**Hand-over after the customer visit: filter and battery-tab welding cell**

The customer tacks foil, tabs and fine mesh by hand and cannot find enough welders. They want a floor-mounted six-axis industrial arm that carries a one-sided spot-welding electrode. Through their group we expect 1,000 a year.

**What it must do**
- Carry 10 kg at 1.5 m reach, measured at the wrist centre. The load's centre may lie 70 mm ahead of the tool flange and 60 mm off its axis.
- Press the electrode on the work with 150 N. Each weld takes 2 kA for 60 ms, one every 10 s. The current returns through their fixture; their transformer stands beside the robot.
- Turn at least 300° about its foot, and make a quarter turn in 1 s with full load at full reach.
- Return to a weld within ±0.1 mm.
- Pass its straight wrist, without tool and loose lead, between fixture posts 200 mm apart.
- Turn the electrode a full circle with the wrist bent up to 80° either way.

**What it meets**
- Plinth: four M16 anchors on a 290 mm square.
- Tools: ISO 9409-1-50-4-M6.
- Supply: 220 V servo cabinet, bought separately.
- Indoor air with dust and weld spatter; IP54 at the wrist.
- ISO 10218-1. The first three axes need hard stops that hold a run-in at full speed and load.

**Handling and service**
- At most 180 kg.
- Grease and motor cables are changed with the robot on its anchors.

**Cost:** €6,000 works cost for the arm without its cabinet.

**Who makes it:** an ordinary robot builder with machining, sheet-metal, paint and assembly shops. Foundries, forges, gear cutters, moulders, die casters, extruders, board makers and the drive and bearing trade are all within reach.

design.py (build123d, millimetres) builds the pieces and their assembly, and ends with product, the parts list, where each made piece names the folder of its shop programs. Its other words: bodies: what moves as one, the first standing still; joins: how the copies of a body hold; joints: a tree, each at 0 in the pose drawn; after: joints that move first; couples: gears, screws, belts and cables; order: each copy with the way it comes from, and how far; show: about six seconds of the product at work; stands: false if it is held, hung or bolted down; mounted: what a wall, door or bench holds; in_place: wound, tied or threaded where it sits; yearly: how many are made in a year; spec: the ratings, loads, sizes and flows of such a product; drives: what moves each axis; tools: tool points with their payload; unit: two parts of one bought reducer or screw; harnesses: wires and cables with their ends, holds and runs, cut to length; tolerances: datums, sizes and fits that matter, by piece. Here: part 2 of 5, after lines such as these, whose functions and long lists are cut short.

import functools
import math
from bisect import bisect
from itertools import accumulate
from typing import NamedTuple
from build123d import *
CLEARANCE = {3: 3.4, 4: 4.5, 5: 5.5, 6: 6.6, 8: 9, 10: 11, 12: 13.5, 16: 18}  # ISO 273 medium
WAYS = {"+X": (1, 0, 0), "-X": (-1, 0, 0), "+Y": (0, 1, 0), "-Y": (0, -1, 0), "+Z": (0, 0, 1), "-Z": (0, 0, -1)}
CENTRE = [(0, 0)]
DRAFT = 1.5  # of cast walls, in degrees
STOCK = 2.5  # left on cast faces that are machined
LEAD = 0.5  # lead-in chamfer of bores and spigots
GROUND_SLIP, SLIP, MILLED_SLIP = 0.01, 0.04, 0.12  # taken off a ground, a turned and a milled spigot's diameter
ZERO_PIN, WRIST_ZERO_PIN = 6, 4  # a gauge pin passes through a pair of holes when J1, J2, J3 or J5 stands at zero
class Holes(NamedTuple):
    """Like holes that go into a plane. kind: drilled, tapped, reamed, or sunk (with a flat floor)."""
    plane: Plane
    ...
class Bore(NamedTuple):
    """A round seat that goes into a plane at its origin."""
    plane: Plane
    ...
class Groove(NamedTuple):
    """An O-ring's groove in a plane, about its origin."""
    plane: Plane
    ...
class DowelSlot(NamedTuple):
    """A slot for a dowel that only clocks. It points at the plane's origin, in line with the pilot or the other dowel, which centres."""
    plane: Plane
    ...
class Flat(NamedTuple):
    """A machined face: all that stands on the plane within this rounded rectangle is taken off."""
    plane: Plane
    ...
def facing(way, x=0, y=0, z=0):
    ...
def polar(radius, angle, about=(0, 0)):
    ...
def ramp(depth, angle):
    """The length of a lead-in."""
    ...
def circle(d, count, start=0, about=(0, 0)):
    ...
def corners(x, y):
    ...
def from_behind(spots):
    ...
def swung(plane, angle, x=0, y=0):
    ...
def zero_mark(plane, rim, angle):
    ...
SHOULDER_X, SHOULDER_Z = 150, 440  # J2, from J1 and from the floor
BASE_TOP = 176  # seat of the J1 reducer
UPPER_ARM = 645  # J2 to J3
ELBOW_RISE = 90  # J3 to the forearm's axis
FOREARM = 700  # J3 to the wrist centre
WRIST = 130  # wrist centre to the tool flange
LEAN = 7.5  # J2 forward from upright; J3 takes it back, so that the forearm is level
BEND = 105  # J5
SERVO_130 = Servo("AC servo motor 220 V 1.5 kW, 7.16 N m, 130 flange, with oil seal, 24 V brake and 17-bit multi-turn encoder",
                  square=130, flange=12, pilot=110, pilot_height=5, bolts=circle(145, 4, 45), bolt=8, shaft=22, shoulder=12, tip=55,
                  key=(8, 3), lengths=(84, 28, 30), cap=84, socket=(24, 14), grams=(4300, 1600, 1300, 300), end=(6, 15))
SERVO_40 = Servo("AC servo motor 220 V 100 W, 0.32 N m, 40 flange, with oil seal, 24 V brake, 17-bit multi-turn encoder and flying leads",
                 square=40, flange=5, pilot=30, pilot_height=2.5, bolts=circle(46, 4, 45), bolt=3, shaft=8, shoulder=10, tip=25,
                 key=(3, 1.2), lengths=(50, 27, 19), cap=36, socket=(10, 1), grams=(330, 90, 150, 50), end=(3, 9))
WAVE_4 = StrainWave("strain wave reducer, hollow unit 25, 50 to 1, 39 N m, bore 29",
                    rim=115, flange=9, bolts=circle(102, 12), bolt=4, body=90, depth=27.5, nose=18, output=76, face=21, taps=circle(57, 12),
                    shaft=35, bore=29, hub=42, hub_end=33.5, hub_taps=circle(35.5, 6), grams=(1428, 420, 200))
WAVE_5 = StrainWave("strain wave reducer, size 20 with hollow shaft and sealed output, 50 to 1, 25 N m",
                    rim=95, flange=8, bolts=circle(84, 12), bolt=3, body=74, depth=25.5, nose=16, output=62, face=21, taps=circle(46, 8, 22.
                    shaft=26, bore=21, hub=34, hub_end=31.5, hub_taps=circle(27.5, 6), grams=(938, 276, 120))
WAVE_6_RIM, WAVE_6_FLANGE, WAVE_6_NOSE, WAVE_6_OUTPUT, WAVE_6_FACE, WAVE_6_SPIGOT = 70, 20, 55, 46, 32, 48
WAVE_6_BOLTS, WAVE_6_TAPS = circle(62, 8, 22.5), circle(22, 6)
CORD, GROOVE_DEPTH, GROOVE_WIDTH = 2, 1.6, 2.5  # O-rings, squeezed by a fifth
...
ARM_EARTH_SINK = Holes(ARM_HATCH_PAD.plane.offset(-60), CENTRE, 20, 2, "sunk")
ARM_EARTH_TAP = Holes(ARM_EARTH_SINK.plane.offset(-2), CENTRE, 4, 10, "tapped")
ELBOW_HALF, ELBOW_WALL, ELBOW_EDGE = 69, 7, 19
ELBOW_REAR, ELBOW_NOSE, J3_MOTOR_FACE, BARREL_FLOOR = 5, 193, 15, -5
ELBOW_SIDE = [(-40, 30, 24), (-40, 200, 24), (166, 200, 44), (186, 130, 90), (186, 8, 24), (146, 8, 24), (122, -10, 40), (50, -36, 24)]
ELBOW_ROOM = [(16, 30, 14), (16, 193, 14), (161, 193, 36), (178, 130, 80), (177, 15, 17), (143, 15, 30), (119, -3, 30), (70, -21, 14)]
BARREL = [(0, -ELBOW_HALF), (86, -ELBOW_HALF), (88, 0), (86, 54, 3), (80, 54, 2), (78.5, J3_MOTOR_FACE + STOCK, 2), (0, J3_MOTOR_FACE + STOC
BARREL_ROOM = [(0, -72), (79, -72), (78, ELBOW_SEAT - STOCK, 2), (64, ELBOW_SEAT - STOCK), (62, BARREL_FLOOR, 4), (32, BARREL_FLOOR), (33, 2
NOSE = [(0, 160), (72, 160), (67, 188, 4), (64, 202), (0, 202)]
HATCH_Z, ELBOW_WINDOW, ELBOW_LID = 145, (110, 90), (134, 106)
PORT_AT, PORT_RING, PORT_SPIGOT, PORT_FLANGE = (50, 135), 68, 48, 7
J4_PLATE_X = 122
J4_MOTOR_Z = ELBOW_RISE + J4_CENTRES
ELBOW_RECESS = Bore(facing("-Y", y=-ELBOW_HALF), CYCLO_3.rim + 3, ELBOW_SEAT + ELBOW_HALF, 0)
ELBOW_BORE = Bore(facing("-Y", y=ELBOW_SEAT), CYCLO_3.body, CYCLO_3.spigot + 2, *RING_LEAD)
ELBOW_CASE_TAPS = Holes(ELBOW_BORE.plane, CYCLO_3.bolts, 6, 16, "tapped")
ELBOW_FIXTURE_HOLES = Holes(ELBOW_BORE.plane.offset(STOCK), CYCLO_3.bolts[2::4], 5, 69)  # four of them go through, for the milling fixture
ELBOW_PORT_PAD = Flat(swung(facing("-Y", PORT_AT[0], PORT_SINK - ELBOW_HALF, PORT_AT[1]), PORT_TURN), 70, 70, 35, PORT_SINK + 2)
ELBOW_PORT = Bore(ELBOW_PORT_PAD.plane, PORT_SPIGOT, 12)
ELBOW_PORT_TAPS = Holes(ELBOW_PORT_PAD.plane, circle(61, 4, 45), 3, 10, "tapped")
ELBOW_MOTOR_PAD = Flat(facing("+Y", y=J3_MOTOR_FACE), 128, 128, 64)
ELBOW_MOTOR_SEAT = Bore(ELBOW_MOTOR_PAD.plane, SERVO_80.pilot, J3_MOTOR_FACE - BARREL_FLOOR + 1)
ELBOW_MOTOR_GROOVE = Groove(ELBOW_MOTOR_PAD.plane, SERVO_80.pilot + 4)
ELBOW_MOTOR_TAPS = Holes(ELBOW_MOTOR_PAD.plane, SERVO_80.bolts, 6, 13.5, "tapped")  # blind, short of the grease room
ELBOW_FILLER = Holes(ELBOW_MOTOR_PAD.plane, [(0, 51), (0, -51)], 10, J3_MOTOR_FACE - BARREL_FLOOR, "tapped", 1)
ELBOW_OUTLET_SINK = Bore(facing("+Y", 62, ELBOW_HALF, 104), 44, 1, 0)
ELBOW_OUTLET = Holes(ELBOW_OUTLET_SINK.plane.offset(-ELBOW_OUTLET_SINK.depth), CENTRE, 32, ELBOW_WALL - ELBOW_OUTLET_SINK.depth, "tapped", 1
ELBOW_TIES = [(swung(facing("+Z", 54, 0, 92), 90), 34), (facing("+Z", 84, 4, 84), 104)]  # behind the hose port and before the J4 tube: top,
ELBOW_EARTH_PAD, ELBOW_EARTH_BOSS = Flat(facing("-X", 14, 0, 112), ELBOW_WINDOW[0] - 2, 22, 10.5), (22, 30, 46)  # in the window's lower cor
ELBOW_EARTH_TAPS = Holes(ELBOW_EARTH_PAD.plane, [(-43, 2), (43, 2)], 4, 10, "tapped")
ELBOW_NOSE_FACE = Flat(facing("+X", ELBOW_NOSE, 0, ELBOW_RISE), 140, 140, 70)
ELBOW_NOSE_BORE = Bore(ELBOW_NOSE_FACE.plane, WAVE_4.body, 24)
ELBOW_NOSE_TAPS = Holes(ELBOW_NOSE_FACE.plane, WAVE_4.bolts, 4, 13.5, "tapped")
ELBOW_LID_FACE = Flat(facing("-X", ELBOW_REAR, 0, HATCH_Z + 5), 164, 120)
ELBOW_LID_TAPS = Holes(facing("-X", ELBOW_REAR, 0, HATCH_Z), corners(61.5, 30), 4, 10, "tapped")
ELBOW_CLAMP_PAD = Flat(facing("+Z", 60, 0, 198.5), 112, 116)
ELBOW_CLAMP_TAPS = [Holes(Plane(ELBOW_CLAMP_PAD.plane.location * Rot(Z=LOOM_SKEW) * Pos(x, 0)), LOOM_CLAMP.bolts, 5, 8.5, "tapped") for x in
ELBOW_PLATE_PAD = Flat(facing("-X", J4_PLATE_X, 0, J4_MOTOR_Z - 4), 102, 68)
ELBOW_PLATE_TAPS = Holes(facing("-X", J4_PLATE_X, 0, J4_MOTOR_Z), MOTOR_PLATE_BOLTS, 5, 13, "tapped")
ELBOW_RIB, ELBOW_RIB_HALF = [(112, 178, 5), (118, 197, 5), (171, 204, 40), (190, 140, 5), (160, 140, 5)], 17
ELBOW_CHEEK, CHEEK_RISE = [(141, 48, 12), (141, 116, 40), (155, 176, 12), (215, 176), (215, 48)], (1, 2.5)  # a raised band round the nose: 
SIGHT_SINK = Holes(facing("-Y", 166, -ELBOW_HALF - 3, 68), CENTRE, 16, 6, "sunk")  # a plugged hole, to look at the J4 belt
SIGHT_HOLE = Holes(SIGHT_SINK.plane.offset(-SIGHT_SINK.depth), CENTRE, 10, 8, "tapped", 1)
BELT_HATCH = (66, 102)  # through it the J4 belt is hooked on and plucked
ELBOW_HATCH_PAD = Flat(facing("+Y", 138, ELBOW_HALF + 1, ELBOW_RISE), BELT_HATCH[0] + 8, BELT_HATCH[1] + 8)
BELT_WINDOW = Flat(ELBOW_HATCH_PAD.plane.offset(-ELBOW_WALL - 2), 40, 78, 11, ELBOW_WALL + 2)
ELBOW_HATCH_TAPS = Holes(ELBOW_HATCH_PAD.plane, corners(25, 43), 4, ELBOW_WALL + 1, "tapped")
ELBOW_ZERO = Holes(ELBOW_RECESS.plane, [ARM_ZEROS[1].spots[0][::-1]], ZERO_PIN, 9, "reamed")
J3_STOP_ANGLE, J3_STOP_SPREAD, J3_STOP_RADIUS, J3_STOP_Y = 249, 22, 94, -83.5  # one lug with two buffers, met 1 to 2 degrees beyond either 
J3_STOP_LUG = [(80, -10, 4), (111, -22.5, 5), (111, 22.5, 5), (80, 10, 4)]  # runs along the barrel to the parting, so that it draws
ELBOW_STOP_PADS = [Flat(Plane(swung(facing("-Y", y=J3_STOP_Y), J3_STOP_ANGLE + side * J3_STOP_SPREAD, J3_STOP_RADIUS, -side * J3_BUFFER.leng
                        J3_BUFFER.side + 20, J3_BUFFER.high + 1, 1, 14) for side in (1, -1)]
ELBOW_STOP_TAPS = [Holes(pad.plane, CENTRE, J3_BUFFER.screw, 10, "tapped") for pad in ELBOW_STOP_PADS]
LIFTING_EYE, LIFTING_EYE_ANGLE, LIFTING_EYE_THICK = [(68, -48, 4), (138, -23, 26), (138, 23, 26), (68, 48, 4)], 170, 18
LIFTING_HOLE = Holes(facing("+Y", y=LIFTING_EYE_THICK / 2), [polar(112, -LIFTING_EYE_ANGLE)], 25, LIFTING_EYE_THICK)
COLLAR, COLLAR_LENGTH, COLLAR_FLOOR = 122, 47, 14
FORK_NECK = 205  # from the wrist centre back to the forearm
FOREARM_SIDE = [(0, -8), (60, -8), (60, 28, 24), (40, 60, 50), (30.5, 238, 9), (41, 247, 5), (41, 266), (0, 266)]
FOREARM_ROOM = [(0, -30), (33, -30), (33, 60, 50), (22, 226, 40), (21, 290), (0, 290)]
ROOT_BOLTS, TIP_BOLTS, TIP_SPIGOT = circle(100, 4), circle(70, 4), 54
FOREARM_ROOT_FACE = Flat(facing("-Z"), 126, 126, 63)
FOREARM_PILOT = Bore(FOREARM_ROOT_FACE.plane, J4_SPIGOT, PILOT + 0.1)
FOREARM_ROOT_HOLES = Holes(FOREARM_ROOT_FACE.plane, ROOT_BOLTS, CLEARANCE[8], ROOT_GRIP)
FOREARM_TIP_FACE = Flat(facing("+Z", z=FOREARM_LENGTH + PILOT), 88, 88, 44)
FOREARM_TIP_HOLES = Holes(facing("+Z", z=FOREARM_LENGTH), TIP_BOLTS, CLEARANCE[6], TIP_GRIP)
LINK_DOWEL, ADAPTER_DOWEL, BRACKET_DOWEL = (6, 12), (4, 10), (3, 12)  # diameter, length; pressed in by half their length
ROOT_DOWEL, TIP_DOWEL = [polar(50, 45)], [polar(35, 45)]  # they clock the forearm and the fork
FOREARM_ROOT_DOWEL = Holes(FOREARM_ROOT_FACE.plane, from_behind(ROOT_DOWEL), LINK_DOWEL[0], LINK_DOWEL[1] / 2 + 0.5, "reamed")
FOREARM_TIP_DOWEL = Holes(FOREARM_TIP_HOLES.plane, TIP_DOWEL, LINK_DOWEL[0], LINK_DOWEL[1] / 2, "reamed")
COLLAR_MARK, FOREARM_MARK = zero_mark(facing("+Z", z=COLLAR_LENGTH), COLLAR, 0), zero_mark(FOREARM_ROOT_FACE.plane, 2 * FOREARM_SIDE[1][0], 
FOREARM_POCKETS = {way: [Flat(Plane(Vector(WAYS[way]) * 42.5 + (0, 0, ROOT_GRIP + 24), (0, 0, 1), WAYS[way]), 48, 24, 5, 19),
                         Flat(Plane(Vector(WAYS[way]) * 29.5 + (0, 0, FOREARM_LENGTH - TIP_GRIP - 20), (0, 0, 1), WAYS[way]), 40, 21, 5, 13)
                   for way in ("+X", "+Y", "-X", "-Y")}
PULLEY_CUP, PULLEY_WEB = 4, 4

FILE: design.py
COLLAR_HOLES = Holes(facing("-Z"), WAVE_4.bolts, CLEARANCE[4], COLLAR_FLOOR)
PORT_RING_HOLES = Holes(facing("+Z", z=PORT_FLANGE), ELBOW_PORT_TAPS.spots, CLEARANCE[3], PORT_FLANGE)
PORT_RING_TAPS = Holes(PORT_RING_HOLES.plane, FITTING_BOLTS, 4, PORT_FLANGE, "tapped")

# ---------------------------------------------------------------- fork: origin in the wrist centre, z along J5

FORK_HALF, FORK_REAR, FORK_CORNER, FORK_BOSS = 57, -162, 18, 82
FORK_TOP, FORK_BOTTOM, FORK_GAP, FORK_THROAT = 61, -76, 37.5, -67
FORK_RIM = 10.5
J5_OUTPUT_Z, BEARING_TOP = -33, 48
J5_SEAT = J5_OUTPUT_Z - WAVE_5.face
J5_BELT_Z = J5_SEAT - WAVE_5.hub_end + PULLEY_CUP - PULLEY_FACE / 2
J5_MOTOR_Z = J5_BELT_Z + BELT_PLANE
BEARING = (45, 58, 7)  # 6809: bore, outside, width
WAVE_WASHER, WASHER_WAVES, BEARING_FLOAT = (52, 57.4, 0.6), 4, 1.5  # the outer ring slides in the cheek, under a wave washer
SUPPORT_RING = BEARING_TOP - BEARING_FLOAT - 2  # middle of the O-ring's groove in the cheek, round the outer ring and above the centres of its balls
COVER_BOLTS = [(-127, 52), (-127, -52), (0, 52), (0, -52), (52, 0), (-157, 0)]
COVER_INSET, COVER_WALL, COVER_DRAFT, COVER_LAND = 1.5, 3.5, 5, 4
WIRING_COVER, BELT_COVER = 13, 22  # heights
FORK_FACES = [Flat(facing("+Z", -52, 0, FORK_TOP), 230, 124), Flat(facing("-Z", -52, 0, FORK_BOTTOM), 230, 124)]
FORK_COVER_TAPS = [Holes(facing("+Z", z=FORK_TOP), COVER_BOLTS, 3, 8, "tapped"), Holes(facing("-Z", z=FORK_BOTTOM), COVER_BOLTS, 3, 8, "tapped")]
FORK_CAP_PAD = Flat(facing("+Z", z=BEARING_TOP), 86, 86, 43)
FORK_BEARING_SEAT = Bore(FORK_CAP_PAD.plane, BEARING[1], BEARING_TOP - FORK_GAP)  # goes through, so that it is bored in line with the reducer's seat
FORK_CAP_TAPS = Holes(FORK_CAP_PAD.plane, circle(69, 4, 45), 3, BEARING_TOP - FORK_GAP, "tapped")
FORK_RECESS = Bore(facing("-Z", z=FORK_BOTTOM), WAVE_5.rim + 2, J5_SEAT + WAVE_5.flange - FORK_BOTTOM, 0)
FORK_BORE = Bore(facing("-Z", z=J5_SEAT + WAVE_5.flange), WAVE_5.body, 12)
FORK_CASE_TAPS = Holes(FORK_BORE.plane, WAVE_5.bolts, 3, 8.5, "tapped")
FORK_PLATE_PAD = Flat(facing("-Z", -J5_CENTRES, 0, J5_MOTOR_Z), 76, 91, 5, 4)
FORK_PLATE_TAPS = Holes(FORK_PLATE_PAD.plane, [(y, x) for x, y in MOTOR_PLATE_BOLTS], 5, 13, "tapped")
FORK_NECK_FACE = Flat(facing("-X", -FORK_NECK), 88, 88, 44)
FORK_PILOT = Bore(FORK_NECK_FACE.plane, TIP_SPIGOT, PILOT + 0.5)
FORK_NECK_TAPS = Holes(FORK_NECK_FACE.plane, TIP_BOLTS, 6, 14, "tapped")
FORK_DOWEL = Holes(FORK_NECK_FACE.plane, from_behind(TIP_DOWEL), LINK_DOWEL[0], LINK_DOWEL[1] / 2 + 0.5, "reamed")
J5_ZERO_RADIUS, J5_ZERO_ANGLE, ZERO_TAB, ZERO_TAB_THICK = 60, 22, [(50, -14, 2), (74, 0, 6), (50, 14, 2)], 11
FORK_ZERO = Holes(facing("-Z", z=-FORK_GAP - ZERO_TAB_THICK), [polar(J5_ZERO_RADIUS, -J5_ZERO_ANGLE)], WRIST_ZERO_PIN, ZERO_TAB_THICK, "reamed")
FORK_SLOTS = [Flat(facing(way, FORK_THROAT + 75), 150, 2 * FORK_GAP, 7.5, FORK_HALF + 1) for way in ("+Y", "-Y")]
FORK_CLAMP_PAD = Flat(facing("+Y", -183, 54), 54, 100, 7)  # on the neck, behind the circle that the tool's tail sweeps
FORK_CLAMP_TAPS = Holes(FORK_CLAMP_PAD.plane, LOOM_CLAMP.bolts, 5, 9.7, "tapped")
FORK_EARTH_SINKS = Holes(facing("+Z", z=54), [(-46, 34), (-46, -34)], 20, 2, "sunk")
FORK_EARTH_TAPS = Holes(FORK_EARTH_SINKS.plane.offset(-2), FORK_EARTH_SINKS.spots, 4, 10, "tapped")
CAP, CAP_BORE, CAP_SHEET, CAP_TONGUE, CAP_TRAY, CAP_TRAY_X = 78, 51, 3, (126, 18), (24, 88), -94

# ---------------------------------------------------------------- tilt housing and J6: x along J6

TILT_RADIUS, TILT_HALF, TILT_FRONT, TILT_WIDTH = 48, 36, 60, 76
TILT_WALL, TILT_ROOM_HALF, TILT_MOUTH = 6, 27, 50
ADAPTER, ADAPTER_PLATE, ADAPTER_LENGTH, ADAPTER_BOLTS = 70, 8, 16, corners(29, 29)
TILT_FACES = [Flat(facing(way, 8, 0, side * TILT_HALF), 124, 106) for way, side in (("+Z", 1), ("-Z", -1))]
TILT_PILOT = Bore(facing("-Z", z=-TILT_HALF), WAVE_5.output, TILT_HALF + J5_OUTPUT_Z, 0.3)
TILT_HOLES = Holes(facing("-Z", z=J5_OUTPUT_Z), WAVE_5.taps, CLEARANCE[4], 6)
TILT_ACCESS = Holes(facing("+Z", z=TILT_HALF), WAVE_5.taps, 8, TILT_HALF - J5_OUTPUT_Z - 4.5, "sunk")
TILT_TRUNNION_SEAT = Bore(TILT_ACCESS.plane, 24, 2 * TILT_HALF)  # through both walls, so that it is bored in line with the pilot
TILT_TRUNNION_TAPS = Holes(TILT_ACCESS.plane, circle(33, 4), 4, TILT_HALF - TILT_ROOM_HALF, "tapped")
TILT_FRONT_FACE = Flat(facing("+X", TILT_FRONT), 90, 86)
TILT_FRONT_TAPS = Holes(TILT_FRONT_FACE.plane, ADAPTER_BOLTS, 5, 10, "tapped")
TILT_DOWELS = Holes(TILT_FRONT_FACE.plane, circle(60, 2), ADAPTER_DOWEL[0], ADAPTER_DOWEL[1] / 2, "reamed")  # they put J6 on the wrist centre
TILT_ZERO = Holes(TILT_PILOT.plane, FORK_ZERO.spots, WRIST_ZERO_PIN, 6, "reamed")
TILT_EARTH_PAD, TILT_EARTH_BOSS = Flat(facing("+X", 38, 16.5, 16.5), 16, 16, 5.5, 4), (19, 24, 18)  # in a flute of the J6 motor
TILT_EARTH_TAP = Holes(TILT_EARTH_PAD.plane, [(3.5, 3.5)], 4, 10, "tapped")
TRUNNION_LENGTH, TRUNNION_BORE = BEARING_TOP + 1 - TILT_HALF, 19
TRUNNION_SHOULDER = BEARING_TOP - BEARING_FLOAT - BEARING[2] - TILT_HALF
TRUNNION_SINKS = Holes(facing("+Z", z=TRUNNION_LENGTH), TILT_TRUNNION_TAPS.spots, 8, 5, "sunk")
TRUNNION_HOLES = Holes(TRUNNION_SINKS.plane.offset(-5), TILT_TRUNNION_TAPS.spots, CLEARANCE[4], TRUNNION_LENGTH - 5)
ADAPTER_MOTOR_SEAT = Bore(facing("-Z"), SERVO_40.pilot, ADAPTER_LENGTH)
ADAPTER_MOTOR_TAPS = Holes(facing("-Z"), SERVO_40.bolts, 3, 8, "tapped")
ADAPTER_SEAT = Bore(facing("+Z", z=ADAPTER_LENGTH), WAVE_6_SPIGOT, PILOT)
ADAPTER_TAPS = Holes(ADAPTER_SEAT.plane, WAVE_6_BOLTS, 3, 7, "tapped")
ADAPTER_HOLES = Holes(facing("+Z", z=ADAPTER_PLATE), ADAPTER_BOLTS, CLEARANCE[5], ADAPTER_PLATE)
ADAPTER_DOWELS = Holes(facing("-Z"), [(y, x) for x, y in TILT_DOWELS.spots], ADAPTER_DOWEL[0], ADAPTER_DOWEL[1] / 2 + 0.5, "reamed")
ADAPTER_GROOVES = [Groove(seat.plane, seat.d + 3) for seat in (ADAPTER_MOTOR_SEAT, ADAPTER_SEAT)]
ADAPTER_MARK = zero_mark(ADAPTER_SEAT.plane, WAVE_6_RIM - 1, 180)
J6_FACE = TILT_FRONT + ADAPTER_LENGTH + WAVE_6_FACE
FLANGE, FLANGE_RECESS, FLANGE_THICK = 63, (31.5, 6), WRIST - J6_FACE  # ISO 9409-1-50-4-M6
FLANGE_TAPS = Holes(facing("+Z", z=FLANGE_THICK), circle(50, 4, 45), 6, 11, "tapped")
FLANGE_DOWEL = Holes(FLANGE_TAPS.plane, [(25, 0)], 6, 6.5, "reamed")
FLANGE_MARK = zero_mark(FLANGE_TAPS.plane, FLANGE, -90)
FLANGE_SINKS = Holes(facing("+Z", z=FLANGE_THICK - FLANGE_RECESS[1]), WAVE_6_TAPS, 8, 6, "sunk")
FLANGE_HOLES = Holes(FLANGE_SINKS.plane.offset(-6), WAVE_6_TAPS, CLEARANCE[4], 10)

# ---------------------------------------------------------------- welding tool: x from the tool disc's face, z up

TOOL_DISC, TOOL_DISC_THICK = 68, 14
TOOL_BOLTS = corners(8, 23)
TOOL_DISC_SINKS = Holes(facing("+Z", z=TOOL_DISC_THICK), FLANGE_TAPS.spots, 11, 7.5, "sunk")
TOOL_DISC_HOLES = Holes(TOOL_DISC_SINKS.plane.offset(-7.5), FLANGE_TAPS.spots, CLEARANCE[6], 6.5)
TOOL_DISC_TAPS = Holes(TOOL_DISC_SINKS.plane, TOOL_BOLTS, 4, 9.5, "tapped")
TOOL_DISC_DOWEL = Holes(facing("-Z"), FLANGE_DOWEL.spots, 6, 6, "reamed")
TOOL_DISC_RIM_HOLES = [Holes(Plane(Rot(Z=angle) * facing("+X", TOOL_DISC / 2, 0, 10).location), CENTRE, 3, 3) for angle in (-15, 0, 15)]
BRACKET_WIDTH, ROD_DROP, ROD = 34, 112, 20
SLEEVE, SLEEVE_SEAT, SLEEVE_LENGTH, SLEEVE_COLLAR = 23, 76, 81, (27, 7)  # insulates the holder from the arm, with 10 of creepage at either end
SLEEVE_PRESS = 0.08  # its grip on the holder; that swells it as much, so it comes off the outside too
BRACKET_SIDE = [(0, 31), (0, -38), (5, -135), (78, -135), (76, -88), (26, -15, 12), (24, 31)]
BRACKET_WINDOW = [(25, -31, 5.5), (8, -87, 5.5), (57, -87, 5.5)]
BRACKET_FLUTES = Holes(facing("+X", 27), corners(BRACKET_WIDTH / 2 - 1, 8), 6, 14, "sunk")
BRACKET_EYE = Holes(facing("-X", 0, 0, -61), CENTRE, 20, 66, "sunk")
BRACKET_BORE = Holes(facing("-X", 3, 0, -ROD_DROP), CENTRE, SLEEVE, 76, "reamed")
BRACKET_HOLES = Holes(facing("-X"), TOOL_BOLTS, CLEARANCE[4], 18)
BRACKET_SINKS = Holes(facing("+X", 36), TOOL_BOLTS, 8, 19, "sunk")
BRACKET_PIN_HOLES = Holes(facing("-X"), [(0, 14), (0, -16)], BRACKET_DOWEL[0], 28, "reamed")  # uneven, so that the bracket fits one way only
BRACKET_COLLAR_SEAT = Holes(facing("+X", SLEEVE_SEAT + 2, 0, -ROD_DROP), CENTRE, SLEEVE_COLLAR[0] + 3, 2, "sunk")
BRACKET_PIN_SLOT = DowelSlot(BRACKET_PIN_HOLES.plane, BRACKET_PIN_HOLES.spots[1], BRACKET_DOWEL[0], BRACKET_DOWEL[1] / 2 + 1)
TOOL_DISC_PINS = Holes(TOOL_DISC_SINKS.plane, from_behind(BRACKET_PIN_HOLES.spots), BRACKET_DOWEL[0], BRACKET_DOWEL[1] / 2, "reamed")
SLIT = 2
PINCH_SPOTS = [(x, -ROD_DROP - 16) for x in (16, 42, 68)]
BRACKET_PINCH_SINKS = Holes(facing("-Y", y=-BRACKET_WIDTH / 2), PINCH_SPOTS, 8, 8, "sunk")
BRACKET_PINCH_HOLES = Holes(BRACKET_PINCH_SINKS.plane.offset(-8), PINCH_SPOTS, CLEARANCE[4], 8.5, "sunk")
BRACKET_PINCH_TAPS = Holes(facing("-Y", y=-0.5), PINCH_SPOTS, 4, BRACKET_WIDTH / 2 + 0.5, "tapped")
BRACKET_CHIN = 8
HOLDER_REAR, HOLDER_LENGTH = -36, 181  # drawn bar, pressed into its sleeve against a distance piece
ELECTRODE, ELECTRODE_THREAD, ELECTRODE_BEND = 10, 14, 12
LOCK_THREAD, ELECTRODE_NUT = 7, (16, 5)  # stands out of the holder, for the ISO 4035 nut that locks the crank's direction
ELECTRODE_PATH = [(-ELECTRODE_THREAD, 0), (26, 0), (26, -40), (58, -40)]
ELECTRODE_TIP = 3
STUD, STUD_LENGTH = 12, 21  # the holder's rear end, for the welding lead's lug
NUT_FLATS, NUT_LENGTH, LEAD_SPRING = 19, 12, (12.2, 25, 1.5)  # DIN 980 V lock nut, on a DIN 2093 A 25 disc spring that it presses flat
LUG_PALM, LUG_BARREL, LUG_REACH = (25, 4.5), (18, 13.5, 26), 49  # tubular crimp lug 95 mm2 M12: width, thickness; outside, bore, length
# A stay reaches from the bracket's far side over the holder, and clamps the lead in a rubber bush, in line with the lug: no pull or bending reaches the stud
LEAD_BUSH, LEAD_BUSH_FLARE = (LEAD_CLAMP.bore + 0.4, 21.5, 30), 2  # outside, bore, length
STAY_X = HOLDER_REAR - LUG_PALM[1] + LUG_BARREL[0] / 2 + (LEAD_CLAMP.bore - CLAMP_PINCH) / 2
STAY_SHEET, STAY_REACH, STAY_KNEE, STAY_FOOT = 4, 106, (18, 46), (4, 25, 70)  # edges of the knee and the foot, up from the holder's axis; the foot's length
BRACKET_STAY_TAPS = Holes(facing("-Y", y=-BRACKET_WIDTH / 2), [(14, -94), (44, -94)], 5, 10, "tapped")
STAY_TAPS = Holes(swung(facing("-Y", z=STAY_REACH), 90), LEAD_CLAMP.bolts, LEAD_CLAMP.bolt, STAY_SHEET, "tapped")

# ---------------------------------------------------------------- where the links stand

ARM = Pos(SHOULDER_X, 0, SHOULDER_Z) * Rot(Y=LEAN - 90)
ELBOW = Pos((ARM * Pos(UPPER_ARM, 0, 0)).position)
FORK = ELBOW * Pos(FOREARM, 0, ELBOW_RISE)
TILT = FORK * Rot(Z=-BEND)
TOOL = TILT * Pos(WRIST + TOOL_DISC_THICK, 0, 0)


# ---------------------------------------------------------------- features


def outline(points, plane=Plane.XY):
    """A closed sketch through points; a third number rounds that corner."""
    with BuildSketch(plane) as sketch:
        flat = [p[:2] for p in points]
        clockwise = sum(a[0] * b[1] - b[0] * a[1] for a, b in zip(flat, flat[1:] + flat[:1])) < 0
        Polygon(*(flat[::-1] if clockwise else flat), align=None)
        for x, y, radius in (p for p in points if len(p) > 2):
            fillet(sketch.vertices().sort_by_distance((x, y, 0))[0], radius)
    return sketch.sketch


def pad(length, width, radius, plane=Plane.XY):
    with BuildSketch(plane) as sketch:
        if 2 * radius == length == width:
            Circle(radius)
        else:
            RectangleRounded(length, width, radius)
    return sketch.sketch


def spun(profile, at=Plane.XY):
    """The solid that (radius, z) points sweep about the plane's normal."""
    with BuildPart() as solid:
        revolve(outline(profile, Plane.XZ), Axis.Z)
    return at.location * solid.part


def ring(outside, inside, z0, z1):
    return spun([(inside / 2, z0), (outside / 2, z0), (outside / 2, z1), (inside / 2, z1)])


def drafted(sketch, up, down=0, edge=0, at=Plane.XY, draft=DRAFT):
    """A sketch on the parting, drawn out to either side with draft; edge rounds the rims."""
    halves = []
    for height in (up, down)[:1 + bool(down)]:
        with BuildPart() as half:
            extrude(sketch, amount=height, taper=draft)
            if edge:
                fillet(half.faces().sort_by(Axis.Z)[-1].edges(), edge)
        halves.append(half.part)
    return at.location * (halves[0] + halves[1].mirror(Plane.XY) if down else halves[0])


def cushion(size, centre, radius):
    """A block with all edges rounded, as a core leaves it."""
    with BuildPart() as block:
        with Locations(centre):
            Box(*size)
        fillet(block.edges(), radius)
    return block.part


def tie_eye(top, height):
    """A lug under the plane: the harness lies on it along x, and the tie goes through its slot."""
    with BuildPart() as eye:
        add(cushion((*TIE_EYE, height), (0, 0, -height / 2), 2))
        with BuildSketch(Plane.XZ), Locations((0, -TIE_SLOT_DEPTH)):
            SlotOverall(*TIE_SLOT)
        extrude(amount=TIE_EYE[1], both=True, mode=Mode.SUBTRACT)
    return top.location * eye.part


def earth_boss(seat, size, y=0, z=0):
    """A block behind a face that looks along X, with stock on that face; y and z move it off the face's middle."""
    return cushion(size, seat.plane.offset(STOCK - size[0] / 2).origin + (0, y, z), 3)


def beyond_stock(plane, pull, half, reach=200):
    """What lies outside the stock of a face that stands along the pull: the stock falls away from the parting, for draft."""
    slope = math.tan(math.radians(DRAFT))
    ridge = STOCK - 1 + half * slope
    across = Plane(plane.origin, WAYS[pull], Vector(WAYS[pull]).cross(plane.z_dir))
    with BuildPart() as roof:
        extrude(outline([(0, ridge), (reach, ridge - reach * slope), (reach, 60), (-reach, 60), (-reach, ridge - reach * slope)], across), reach, both=True)
    return roof.part


def mill(*flats):
    for flat in flats:
        extrude(pad(flat.length, flat.width, flat.radius, flat.plane), amount=flat.height, mode=Mode.SUBTRACT)


def bore(*seats):
    for seat in seats:
        r = seat.d / 2
        mouth = [(r, -ramp(seat.lead, seat.angle)), (r + seat.lead, 0)] if seat.lead else [(r, 0)]
        add(spun([(0, 0), (0, -seat.depth), (r, -seat.depth), *mouth], seat.plane), mode=Mode.SUBTRACT)


def groove(*grooves):
    for plane, inside in grooves:
        add(plane.location * ring(inside + 2 * GROOVE_WIDTH, inside, -GROOVE_DEPTH, 0), mode=Mode.SUBTRACT)


def dowel_slot(*slots):
    for slot in slots:
        extrude(slot.sketch(), amount=-slot.depth, mode=Mode.SUBTRACT)
        extrude(slot.sketch(LEAD), amount=LEAD, dir=-slot.plane.z_dir, taper=45, mode=Mode.SUBTRACT)


def drill(*sets):
    for holes in sets:
        r = holes.d / 2
        profile = [(0, 0), (r, 0), (r, -holes.depth), (0, -holes.depth)]
        if holes.kind == "tapped":  # the tap drill goes three pitches further
            profile[3:] = [(r - holes.pitch / 2, -holes.depth), *((x, -holes.depth - 3 * holes.pitch) for x in (r - holes.pitch / 2, 0))]
        hole = spun(profile)
        with Locations(*holes.seats()):
            add(hole, mode=Mode.SUBTRACT)


def gear_outline(teeth, plane=Plane.XY):
    """Involute teeth, 20 degrees, one of them on the x axis."""
    pitch, angle = MODULE * teeth / 2, math.radians(20)
    base, root, tip = pitch * math.cos(angle), pitch - 1.25 * MODULE, pitch + MODULE

    def half(r):
        roll = math.acos(min(base / r, 1))
        return math.degrees((math.pi * MODULE / 2 - BACKLASH) / (2 * pitch) + math.tan(angle) - angle - math.tan(roll) + roll)

    with BuildSketch(plane) as sketch:
        with BuildLine():
            for k in range(teeth):
                a, foot = 360 * k / teeth, max(base, root)
                for side in (-1, 1):
                    ThreePointArc(*[polar(r, a + side * half(r)) for r in (foot, pitch, tip)])
                    if foot > root:
                        Line(polar(root, a + side * half(root)), polar(foot, a + side * half(foot)))
                ThreePointArc(*[polar(tip, a + side * half(tip)) for side in (-1, 0, 1)])
                ThreePointArc(polar(root, a + half(root)), polar(root, a + 180 / teeth), polar(root, a + 360 / teeth - half(root)))
        make_face()
    return sketch.sketch


def pulley_radius(teeth):
    return round(teeth * BELT_PITCH / (2 * math.pi) - BELT_LAND, 2)


def pulley_grooves(teeth, plane):
    with BuildSketch(plane) as sketch:
        with PolarLocations(pulley_radius(teeth) - PULLEY_GROOVE_DEPTH + 3, teeth):
            SlotOverall(6, PULLEY_GROOVE)
    return sketch.sketch


def section(x, y0, y1, z0, z1, n, slope):
    """The outline across X at x. n: 2 is an ellipse, 6 nearly square. Both halves lean in from the middle by slope, the draft."""
    y, half, mid, edges = (y0 + y1) / 2, (y1 - y0) / 2, (z0 + z1) / 2, []
    for high in (z1 - mid, z0 - mid):
        lean = min(slope * abs(high), 0.6 * half)
        turns = [k * math.pi / 400 for k in range(401)]
        rise = [abs(math.sin(t)) ** (2 / n) if 0 < k < 400 else 0 for k, t in enumerate(turns)]
        fine = [Vector(x, y + (half - lean * r) * math.copysign(abs(math.cos(t)) ** (2 / n), math.cos(t)), mid + high * r) for t, r in zip(turns, rise)]
        run = [0, *accumulate((b - a).length for a, b in zip(fine, fine[1:]))]
        spots = [(bisect(run, s := run[-1] * k / 12) - 1, s) for k in range(1, 12)]
        points = [fine[0], *(fine[i] + (fine[i + 1] - fine[i]) * ((s - run[i]) / (run[i + 1] - run[i])) for i, s in spots), fine[-1]]
        ways = [Vector(0, -lean, way * high).normalized() * (run[-1] / 12) for way in (1, -1)]
        edges.append(Edge.make_spline(points, ways, parameters=list(range(13)), scale=False))
    return Wire(edges)


def even(rows):
    """Rows at even steps, on curves that pass through the given ones and never overshoot them."""
    steps = [math.hypot(b[0] - a[0], max(abs(v - u) for u, v in zip(a[1:5], b[1:5]))) for a, b in zip(rows, rows[1:])]
    rates = [[(v - u) / h for u, v in zip(a, b)] for a, b, h in zip(rows, rows[1:], steps)]
    slopes = [rates[0], *([2 * p * q / (p + q) if p * q > 0 else 0 for p, q in zip(a, b)] for a, b in zip(rates, rates[1:])), rates[-1]]
    out, count = [], min(max(round(sum(steps) / 20), 12), 40)
    for i in range(count):
        s, k = i * sum(steps) / (count - 1), 0
        while k < len(steps) - 1 and s > steps[k]:
            s, k = s - steps[k], k + 1
        t, h = s / steps[k], steps[k]
        out.append([(1 + 2 * t) * (1 - t) ** 2 * a + t * (1 - t) ** 2 * h * p + t * t * (3 - 2 * t) * b + t * t * (t - 1) * h * q
                    for a, b, p, q in zip(rows[k], rows[k + 1], slopes[k], slopes[k + 1])])
    return out


def flowing(rows, at=Plane.XY):
    """A smooth solid along X through rows (x, y0, y1, z0, z1, n)."""
    return Solid.make_loft([at * section(*row, math.tan(math.radians(2 * DRAFT))) for row in even(rows)])


# ---------------------------------------------------------------- castings


@functools.cache
def base_outside():
    sole = Plane.XY.offset(-STOCK)
    with BuildPart() as base:
        add(drafted(pad(FOOT, FOOT, FOOT_CORNER), FOOT_HEIGHT + STOCK, edge=3, at=sole))
        add(spun(DRUM))
        rear = BOX_REAR - STOCK - 3
        box = [(rear, BOX_WIDTH / 2, 5), (rear, -BOX_WIDTH / 2, 5), (-60, -BOX_WIDTH / 2, 9), (-60, BOX_WIDTH / 2, 9)]
        add(drafted(outline([(x, y + math.copysign(3, y), r + 4) for x, y, r in box]), BOX_TOP + STOCK, edge=3, at=sole))  # connector box
        add(drafted(pad(J1_STOP_POST[0] + 8, J1_STOP_POST[1] + 8, 12), BASE_TOP + 2 * STOCK, at=Plane((BASE_STOP_PAD.plane.origin.X, 0, -STOCK))))
        add(drafted(pad(*ZERO_POST[:2], 10), ZERO_POST[2] + STOCK, at=swung(sole, J1_ZERO_ANGLE, J1_ZERO_RADIUS - 4)))
        for angle in range(45, 360, 90):  # a gusset to each anchor
            web = drafted(pad(90, GUSSET_THICK + 4, 5), 100, at=Plane((150, 0, 5))) & extrude(outline(GUSSET, Plane.XZ), 20, both=True, mode=Mode.PRIVATE)
            add(web.rotate(Axis.Z, angle))
    return base.part


@functools.cache
def base_room():
    with BuildPart() as room:
        add(spun(DRUM_ROOM))
        add(cushion((DRAIN_RIB, 80, 40), (0, DRAIN_WELL + 26, DRAIN_Z + 20 - DRAIN_RIB / 2), 8), mode=Mode.SUBTRACT)
        extrude(pad(*PANEL_WINDOW, 10, BASE_PANEL_FACE.plane.offset(20)), amount=-170)
        add(earth_boss(BASE_EARTH_PAD, BASE_EARTH_BOSS, z=14), mode=Mode.SUBTRACT)
    return room.part


def make_base():
    with BuildPart() as base:
        add(base_outside())
        add(base_room(), mode=Mode.SUBTRACT)
        mill(BASE_SOLE, BASE_RIM, BASE_STOP_PAD, BASE_PANEL_FACE, BASE_DRAIN_PAD, BASE_EARTH_PAD)
        bore(BASE_PAN_SEAT, BASE_SEAT, BASE_TUBE_SEAT, BASE_TUBE_WAY)
        drill(BASE_ANCHOR_HOLES, BASE_ANCHOR_SINKS, BASE_DOWEL_HOLES, BASE_PAN_TAPS, BASE_CASE_TAPS, BASE_FIXTURE_HOLES, BASE_STOP_HOLE, BASE_PANEL_TAPS)
        drill(BASE_DRIFT_HOLE, BASE_DRAIN_WELL, BASE_DRAIN_WAY, BASE_DRAIN, BASE_EARTH_TAP, BASE_ZERO)
        add(spun(STOP_HOLE_POINT, BASE_STOP_HOLE.plane.offset(-STOP_PIN_SEAT)), mode=Mode.SUBTRACT)
    return base.part


def stop_boss():
    with BuildPart() as boss:
        extrude(outline(STOP_BOSS, Plane.XZ), STOP_BOSS_LENGTH / 2, both=True)
        fillet(boss.edges(), 4)
    return boss.part

@functools.cache
def turret_outside():
    parting = Plane.XY.offset(SKIRT_Z)
    with BuildPart() as turret:
        motor = Plane((*J1_MOTOR_AT, SKIRT_Z), (1, 1, 0), (0, 0, 1))
        add(drafted(pad(SERVO_130.square + 6, SERVO_130.square + 6, 32), MOTOR_DECK + STOCK - SKIRT_Z, at=motor))  # J1 motor's pad
        add(spun([SKIRT[0], (35, SKIRT[0][1], 3), (36, SKIRT_Z), (0, SKIRT_Z)], Plane((*J1_MOTOR_AT, 0))))  # pinion's sump
        add(spun(SKIRT))
        x, length, width = J1_LUG
        add(drafted(pad(length, width, 8), J1_LUG_TOP - SKIRT_Z, edge=6, at=Plane((x, 0, SKIRT_Z))))
        radius, length, width, height = ZERO_PAD
        add(drafted(pad(length, width, 8), height, edge=5, at=swung(parting, J1_ZERO_ANGLE, radius)))
        add(drafted(pad(HOSE_FOOT[1], HOSE_FOOT[0] + 4, 6), 27, at=TURRET_HOSE_PAD.plane.offset(-25)) - spun(SKIRT_ROOM))  # hose bracket's pad
        add(drafted(pad(GLAND_BOSS, GLAND_BOSS, GLAND_BOSS / 2), 5, edge=2, at=TURRET_GLAND_SEAT.plane.offset(-6)))
        add(drafted(pad(TURRET_GLAND_PAD.length - 2, TURRET_GLAND_PAD.width - 2, 5), 6 + STOCK, at=TURRET_GLAND_PAD.plane.offset(-6)))
        add(flowing(NECK, Plane((0, 0, 0), (0, 0, 1), (0, 1, 0))))
        add(spun(EAR, facing("+Y", SHOULDER_X, 0, SHOULDER_Z)))
        for stop, side in zip(EAR_STOPS, (1, -1)):
            add(stop.location * Pos(Y=-side * STOP_SHOULDER) * stop_boss())
        extrude(outline(ZERO_FIN, swung(EAR_FACE, J2_ZERO_ANGLE)), amount=-ZERO_FIN_THICK)
        add(drafted(outline([(*p[:2], p[2] if len(p) > 2 else 5) for p in EYE]), EYE_THICK / 2, EYE_THICK / 2, 3, facing("-Y", y=EYE_Y - EYE_THICK / 2)))
    return turret.part


@functools.cache
def turret_room():
    with BuildPart() as room:
        add(spun([(0, TURRET_SOLE - 10), (GEAR_ROOM / 2, TURRET_SOLE - 10), (GEAR_ROOM / 2, GEAR_ROOF, 3), (CABLE_WAY / 2, GEAR_ROOF),
                  (CABLE_WAY / 2, MOTOR_DECK + 10), (0, MOTOR_DECK + 10)]))
        add(spun([(0, PINION_FLOOR), (PINION_ROOM / 2, PINION_FLOOR, 4), (PINION_ROOM / 2, MOTOR_DECK + 10), (0, MOTOR_DECK + 10)], Plane((*J1_MOTOR_AT, 0))))
    return room.part


def ear_room():
    return spun(EAR_ROOM, facing("+Y", SHOULDER_X, 0, SHOULDER_Z))


def make_turret():
    with BuildPart() as turret:
        add(turret_outside())
        add([turret_room(), ear_room()], mode=Mode.SUBTRACT)
        mill(TURRET_HUB, TURRET_SUMP, TURRET_STOP_PAD, TURRET_MOTOR_PAD, TURRET_GLAND_PAD, TURRET_HOSE_PAD, EAR_MOTOR_PAD, *EAR_STOP_PADS)
        bore(TURRET_PILOT, TURRET_BEARING_SEAT, TURRET_BEARING_RELIEF, TURRET_SEAL_SEAT, TURRET_GLAND_SEAT, TURRET_MOTOR_SEAT, EAR_RECESS, EAR_BORE, EAR_MOTOR_SEAT)
        groove(TURRET_HUB_GROOVE, TURRET_MOTOR_GROOVE, EAR_MOTOR_GROOVE)
        dowel_slot(TURRET_DOWEL)
        drill(TURRET_HOLES, TURRET_SINKS, TURRET_MOTOR_TAPS, TURRET_GLAND_TAPS, TURRET_HOSE_TAPS, TURRET_FILLER_SINK, TURRET_FILLER)
        drill(TURRET_STOP_TAPS, EAR_CASE_TAPS, EAR_MOTOR_TAPS, EAR_FILLER, EYE_HOLE, *EAR_STOP_TAPS, TURRET_ZERO, EAR_ZERO)
    return turret.part


@functools.cache
def upper_arm_outside():
    with BuildPart() as arm:
        add(flowing(ARM_ROWS))
        for hub, d in zip(ARM_HUBS, (SHOULDER_BOSS, ELBOW_BOSS)):
            add(spun([(0, -22), (d / 2, -22), (d / 2, 8), (0, 8)], hub.plane) - beyond_stock(hub.plane, "+Z", d / 2))
        add(drafted(outline(ARM_LUG_SIDE), 80, 80) & extrude(outline(ARM_LUG, Plane.XZ), 120, mode=Mode.PRIVATE))
        for flat, length, half in [*((flat, CLAMP_WIDTH + 6, LOOM_CLAMP.span / 2 + 2) for flat in ARM_CLAMP_PADS), (ARM_HATCH_PAD, HATCH[0] + 6, HATCH[1] / 2 + 3)]:
            add(drafted(pad(length, 22, 5), half, half, 3, Plane(flat.plane.offset(STOCK - 11).origin)))
        add(flowing(ARM_POINTER, swung(facing("+X", UPPER_ARM + POINTER_X, J3_LUG_Y), -90)))
        add(drafted(pad(160, J3_LUG_THICK, 8), J3_LUG_REACH, at=facing("+Z", UPPER_ARM, J3_LUG_Y)) & extrude(outline(J3_LUG, facing("-Y", UPPER_ARM)), 120, mode=Mode.PRIVATE))
    return arm.part


@functools.cache
def upper_arm_room():
    start, end = ARM_ROOM
    rows = [(x, y0 + ARM_WALL, y1 - ARM_WALL, z0 + ARM_WALL, z1 - ARM_WALL, n) for x, y0, y1, z0, z1, n in ARM_ROWS if start < x < end]
    rows = [(start, -143, -54, -71, 71, 5), *rows, (end, -173, -108, -47, 47, 5)]
    with BuildPart() as room:
        add(flowing(rows))
        add(spun(EARTH_BOSS, ARM_EARTH_SINK.plane), mode=Mode.SUBTRACT)
        add(tie_eye(ARM_TIE, 22), mode=Mode.SUBTRACT)
        for x, d, floor in ((0, SHOULDER_SCOOP, SHOULDER_FLOOR), (UPPER_ARM, ELBOW_SCOOP, ELBOW_FLOOR)):
            add(spun([(0, 0), (d / 2, 0, 5), (d / 2, 100), (0, 100)], facing("-Y", x, floor)))
        with Locations(*ARM_PORTS):
            Cylinder(ARM_PORT / 2, 60)
        extrude(pad(*HATCH_WINDOW, 14, ARM_HATCH_PAD.plane.offset(10)), amount=-40)
    return room.part


def make_upper_arm():
    with BuildPart() as arm:
        add(upper_arm_outside())
        add(upper_arm_room(), mode=Mode.SUBTRACT)
        mill(*ARM_HUBS, *ARM_LUG_FACES, *ARM_CLAMP_PADS, ARM_HATCH_PAD, *ARM_PORT_POCKETS)
        bore(*ARM_PILOTS)
        groove(*ARM_GROOVES)
        dowel_slot(*ARM_DOWELS)
        drill(*ARM_SINKS, *ARM_HOLES, *ARM_FILLERS, *ARM_CLAMP_TAPS, ARM_HATCH_TAPS, ARM_EARTH_SINK, ARM_EARTH_TAP, *ARM_ZEROS, *ARM_PORT_TAPS)
    return arm.part


@functools.cache
def elbow_outside():
    with BuildPart() as elbow:
        add(drafted(outline(ELBOW_SIDE), ELBOW_HALF, ELBOW_HALF, ELBOW_EDGE, Plane.XZ))
        add(beyond_stock(ELBOW_LID_FACE.plane, "+Y", ELBOW_HALF), mode=Mode.SUBTRACT)
        add(spun(NOSE, facing("+X", z=ELBOW_RISE)) - beyond_stock(ELBOW_NOSE_FACE.plane, "+Y", 66))
        add(spun([(0, J3_MOTOR_FACE), (82, J3_MOTOR_FACE), (84, 80), (0, 80)], facing("+Y")), mode=Mode.SUBTRACT)  # the J3 motor's cup
        add(spun(BARREL, facing("+Y")))
        add(drafted(outline(ELBOW_RIB), ELBOW_RIB_HALF, ELBOW_RIB_HALF, 3, Plane.XZ))
        cheeks = drafted(outline(ELBOW_SIDE), *[ELBOW_HALF + CHEEK_RISE[1]] * 2, ELBOW_EDGE, facing("-Y", CHEEK_RISE[0]))
        add(cheeks & drafted(outline(ELBOW_CHEEK), 80, 80, at=Plane.XZ))
        add(drafted(outline(J3_STOP_LUG), J3_BUFFER.high / 2 - J3_STOP_Y, at=swung(Plane.XZ, J3_STOP_ANGLE)))
        add(drafted(outline(LIFTING_EYE), LIFTING_EYE_THICK / 2, LIFTING_EYE_THICK / 2, 3, swung(Plane.XZ, LIFTING_EYE_ANGLE)))
        add(drafted(pad(BELT_HATCH[0] + 3, BELT_HATCH[1] + 3, 11), 20 + STOCK, at=ELBOW_HATCH_PAD.plane.offset(-20)))
        add(spun(BARREL_ROOM, facing("+Y")), mode=Mode.SUBTRACT)
    return elbow.part


@functools.cache
def elbow_room():
    half = ELBOW_HALF - ELBOW_WALL
    with BuildPart() as room:
        add(drafted(outline(ELBOW_ROOM), half, half, ELBOW_EDGE - ELBOW_WALL, Plane.XZ))
        Cylinder(86, 200, rotation=(90, 0, 0), mode=Mode.SUBTRACT)
        add(spun([(0, 0), (40, 0), (36, -10), (0, -10)], ELBOW_PORT_PAD.plane), mode=Mode.SUBTRACT)  # boss behind the hose port
        add(spun([(0, 0), (61, 0), (58, -22), (0, -22)], ELBOW_NOSE_FACE.plane), mode=Mode.SUBTRACT)  # ring behind the nose
        add(ELBOW_ZERO.seats()[0] * spun([(0, 0), (13, 0), (10, -16), (0, -16)]), mode=Mode.SUBTRACT)  # boss behind the zero hole
        for side in (-1, 1):  # lugs for the J4 motor's plate
            add(cushion((13 + STOCK, 44, 44), (J4_PLATE_X + (13 - STOCK) / 2, side * 53, J4_MOTOR_Z), 3), mode=Mode.SUBTRACT)
        for seat in (seat for taps in ELBOW_CLAMP_TAPS for seat in taps.seats()):  # bosses under the loom's clamps
            add(seat * spun([(0, 0), (12, 0), (7, -8.5), (0, -8.5)]), mode=Mode.SUBTRACT)
        extrude(pad(*ELBOW_WINDOW, 8, ELBOW_LID_TAPS.plane.offset(10)), amount=-36)
        add([earth_boss(ELBOW_EARTH_PAD, ELBOW_EARTH_BOSS, side * 50, -17) for side in (-1, 1)], mode=Mode.SUBTRACT)
        add([tie_eye(*tie) for tie in ELBOW_TIES], mode=Mode.SUBTRACT)
        add(spun([(0, -30), (WAVE_4.body / 2 - STOCK, -30), (WAVE_4.body / 2 - STOCK, 10), (0, 10)], ELBOW_NOSE_FACE.plane))
    return room.part


def make_elbow_housing():
    with BuildPart() as elbow:
        add(elbow_outside())
        add(elbow_room(), mode=Mode.SUBTRACT)
        mill(ELBOW_PORT_PAD, ELBOW_MOTOR_PAD, ELBOW_NOSE_FACE, ELBOW_LID_FACE, ELBOW_PLATE_PAD, ELBOW_CLAMP_PAD, ELBOW_HATCH_PAD, BELT_WINDOW, ELBOW_EARTH_PAD, *ELBOW_STOP_PADS)
        bore(ELBOW_RECESS, ELBOW_BORE, ELBOW_PORT, ELBOW_MOTOR_SEAT, ELBOW_NOSE_BORE, ELBOW_OUTLET_SINK)
        groove(ELBOW_MOTOR_GROOVE)
        drill(ELBOW_CASE_TAPS, ELBOW_FIXTURE_HOLES, ELBOW_PORT_TAPS, ELBOW_MOTOR_TAPS, ELBOW_FILLER, ELBOW_OUTLET)
        drill(ELBOW_NOSE_TAPS, ELBOW_LID_TAPS, ELBOW_PLATE_TAPS, ELBOW_EARTH_TAPS, *ELBOW_CLAMP_TAPS)
        drill(ELBOW_HATCH_TAPS, SIGHT_SINK, SIGHT_HOLE, ELBOW_ZERO, LIFTING_HOLE, *ELBOW_STOP_TAPS)
    return elbow.part


@functools.cache
def forearm_outside():
    with BuildPart() as tube:
        revolve(outline(FOREARM_SIDE, Plane.XZ), Axis.Z)
        add([beyond_stock(FOREARM_ROOT_FACE.plane, "+Y", 60), beyond_stock(FOREARM_TIP_FACE.plane, "+Y", 41)], mode=Mode.SUBTRACT)
    return tube.part


def make_forearm():
    with BuildPart() as tube:
        add(forearm_outside())
        add(spun(FOREARM_ROOM), mode=Mode.SUBTRACT)
        mill(FOREARM_ROOT_FACE, FOREARM_TIP_FACE, *(pocket for pair in FOREARM_POCKETS.values() for pocket in pair))
        r = (TIP_SPIGOT - MILLED_SLIP) / 2
        add(spun([(r, 0), (50, 0), (50, PILOT), (r - LEAD, PILOT), (r, PILOT - LEAD)], FOREARM_TIP_HOLES.plane), mode=Mode.SUBTRACT)
        bore(FOREARM_PILOT)
        drill(FOREARM_ROOT_HOLES, FOREARM_TIP_HOLES, FOREARM_ROOT_DOWEL, FOREARM_TIP_DOWEL, FOREARM_MARK)
    return tube.part


def fork_outline(inset=0, plane=Plane.XY):
    half, rear = FORK_HALF - inset, FORK_REAR + inset
    with BuildSketch(plane) as sketch:
        with BuildLine():
            Polyline((0, half), (rear, half), (rear, -half), (0, -half))
            ThreePointArc((0, -half), (half, 0), (0, half))
        make_face()
        fillet(sketch.vertices().group_by(Axis.X)[0], FORK_CORNER - inset)
    return sketch.sketch


@functools.cache
def fork_outside():
    with BuildPart() as fork:
        add(drafted(fork_outline(), FORK_TOP + STOCK, STOCK - FORK_BOTTOM, draft=1.1))
        half = LOOM_CLAMP.span / 2 + 2
        add(drafted(pad(CLAMP_WIDTH + 20, 24, 4), half, half, 2, Plane(FORK_CLAMP_PAD.plane.origin + (6, STOCK - 12, 0))))  # the loom clamp's pad
        add(drafted(outline(ZERO_TAB), ZERO_TAB_THICK + STOCK, at=swung(facing("-Z", z=STOCK - FORK_GAP), -J5_ZERO_ANGLE)))
        r, length = FORK_BOSS / 2, FORK_NECK + FORK_REAR
        neck = spun([(0, 8), (r, 8), (r, 4 - length, 8), (r + 8, -4 - length), (0, -4 - length)], FORK_NECK_FACE.plane)
        add(neck - beyond_stock(FORK_NECK_FACE.plane, "+Z", r))
    return fork.part


@functools.cache
def fork_room():
    inner, front = FORK_HALF - 6, FORK_THROAT - 6
    with BuildPart() as room:
        add(cushion((front - FORK_REAR - 7, 2 * inner, 104), ((front + FORK_REAR + 7) / 2, 0, 0), 10))  # round the J5 motor
        extrude(fork_outline(FORK_RIM, Plane.XY.offset(BEARING_TOP - 4)), amount=30)  # wiring pocket
        extrude(fork_outline(FORK_RIM, Plane.XY.offset(-FORK_GAP - 7)), amount=-42)  # belt pocket
        add(spun([(0, -6), (42, -6), (40, STOCK), (0, STOCK)], FORK_CAP_PAD.plane), mode=Mode.SUBTRACT)  # bearing boss
        add(spun([(0, -6), (52, -6), (50, STOCK), (0, STOCK)], FORK_BORE.plane), mode=Mode.SUBTRACT)  # reducer boss
        add([seat * spun(EARTH_BOSS) for seat in FORK_EARTH_SINKS.seats()], mode=Mode.SUBTRACT)
        for side in (-1, 1):  # ledges for the motor plate
            add(cushion((44, 30, 13 + STOCK), (-J5_CENTRES, side * 47, J5_MOTOR_Z + (13 - STOCK) / 2), 3), mode=Mode.SUBTRACT)
        add(spun([(0, 10), (22, 10), (22, -18, 6), (33, -28, 8), (33, -62), (0, -62)], FORK_NECK_FACE.plane))  # cable way
        add(spun([(0, -60), (WAVE_5.body / 2 - STOCK, -60), (WAVE_5.body / 2 - STOCK, 0), (BEARING[1] / 2 - STOCK, 0), (BEARING[1] / 2 - STOCK, 60), (0, 60)]))
        slot = FORK_SLOTS[0]
        extrude(pad(slot.length - 2 * STOCK, slot.width - 2 * STOCK, 5, slot.plane), amount=FORK_HALF + 10, both=True)
    return room.part

def make_fork():
    with BuildPart() as fork:
        add(fork_outside())
        add(fork_room(), mode=Mode.SUBTRACT)
        mill(*FORK_FACES, *FORK_SLOTS, FORK_CAP_PAD, FORK_PLATE_PAD, FORK_NECK_FACE, FORK_CLAMP_PAD)
        bore(FORK_BEARING_SEAT, FORK_RECESS, FORK_BORE, FORK_PILOT)
        add(ring(BEARING[1] + 2 * GROOVE_DEPTH, BEARING[1] - 1, SUPPORT_RING - GROOVE_WIDTH / 2, SUPPORT_RING + GROOVE_WIDTH / 2), mode=Mode.SUBTRACT)
        drill(*FORK_COVER_TAPS, FORK_CAP_TAPS, FORK_CASE_TAPS, FORK_PLATE_TAPS, FORK_NECK_TAPS, FORK_CLAMP_TAPS, FORK_DOWEL, FORK_ZERO, FORK_EARTH_SINKS, FORK_EARTH_TAPS)
    return fork.part


def tilt_outline(inset, front):
    r, half = TILT_RADIUS - inset, TILT_WIDTH / 2 - inset
    with BuildSketch() as sketch:
        with BuildLine():
            Polyline(polar(r, -80), (front, -half), (front, half), polar(r, 80))
            ThreePointArc(polar(r, 80), (-r, 0), polar(r, -80))
        make_face()
    return sketch.sketch


@functools.cache
def tilt_housing_outside():
    return drafted(tilt_outline(0, TILT_FRONT + STOCK), TILT_HALF + STOCK, TILT_HALF + STOCK)


@functools.cache
def tilt_housing_room():
    with BuildPart() as room:
        extrude(tilt_outline(TILT_WALL, TILT_FRONT - 14), amount=TILT_ROOM_HALF, both=True)
        fillet(room.edges().filter_by(Plane.XY) + room.edges().filter_by(Axis.Z).group_by(Axis.X)[-1], 4)
        extrude(pad(TILT_MOUTH, TILT_MOUTH, 4, TILT_FRONT_FACE.plane.offset(10)), amount=-30)
        add(earth_boss(TILT_EARTH_PAD, TILT_EARTH_BOSS, 9.5, 6.5), mode=Mode.SUBTRACT)
    return room.part


def make_tilt_housing():
    with BuildPart() as housing:
        add(tilt_housing_outside())
        add(tilt_housing_room(), mode=Mode.SUBTRACT)
        mill(*TILT_FACES, TILT_FRONT_FACE, TILT_EARTH_PAD)
        bore(TILT_PILOT, TILT_TRUNNION_SEAT)
        drill(TILT_HOLES, TILT_ACCESS, TILT_TRUNNION_TAPS, TILT_FRONT_TAPS, TILT_DOWELS, TILT_ZERO, TILT_EARTH_TAP)
    return housing.part


def cover_holes(height):
    sinks = Holes(facing("+Z", z=height), COVER_BOLTS, 9, height - COVER_LAND, "sunk")
    return sinks, Holes(facing("-Z"), COVER_BOLTS, CLEARANCE[3], COVER_LAND)


@functools.cache
def cover_casting(height):
    sole = Plane.XY.offset(-1.5)
    with BuildPart() as cover:
        add(drafted(fork_outline(COVER_INSET - 0.5), height + 1.5, edge=height / 3, at=sole, draft=COVER_DRAFT))
        hollow = drafted(fork_outline(COVER_INSET + COVER_WALL), height + 1.5 - COVER_WALL, edge=height / 5, at=sole, draft=COVER_DRAFT)
        boss = spun([(0, -2), (7.5, -2), (9, height), (0, height)])
        add(hollow - [Pos(spot) * boss for spot in COVER_BOLTS], mode=Mode.SUBTRACT)
        scallop = spun([(0, COVER_LAND + 1.5), (4.7, COVER_LAND + 1.5), (5.5, height), (0, height)])
        with Locations(*COVER_BOLTS):
            add(scallop, mode=Mode.SUBTRACT)
    return cover.part


def make_cover(height):
    with BuildPart() as cover:
        add(cover_casting(height))
        split(bisect_by=Plane.XY)
        drill(*cover_holes(height))
    return cover.part


def make_wiring_cover():
    return make_cover(WIRING_COVER)


def make_belt_cover():
    return make_cover(BELT_COVER)


# ---------------------------------------------------------------- turned pieces


def stepped(*steps, inside=False):
    """(radius, z) points of steps (diameter, from z, to z), with a lead-in on every edge that stands out."""
    points, sign = [], 1 if inside else -1
    for k, (d, z0, z1) in enumerate(steps):
        r = d / 2
        proud = [n in (-1, len(steps)) or sign * (steps[n][0] - d) > 2 * LEAD for n in (k - 1, k + 1)]
        points += [(r + sign * LEAD, z0), (r, z0 + LEAD)] if proud[0] else [(r, z0)]
        points += [(r, z1 - LEAD), (r + sign * LEAD, z1)] if proud[1] else [(r, z1)]
    return points
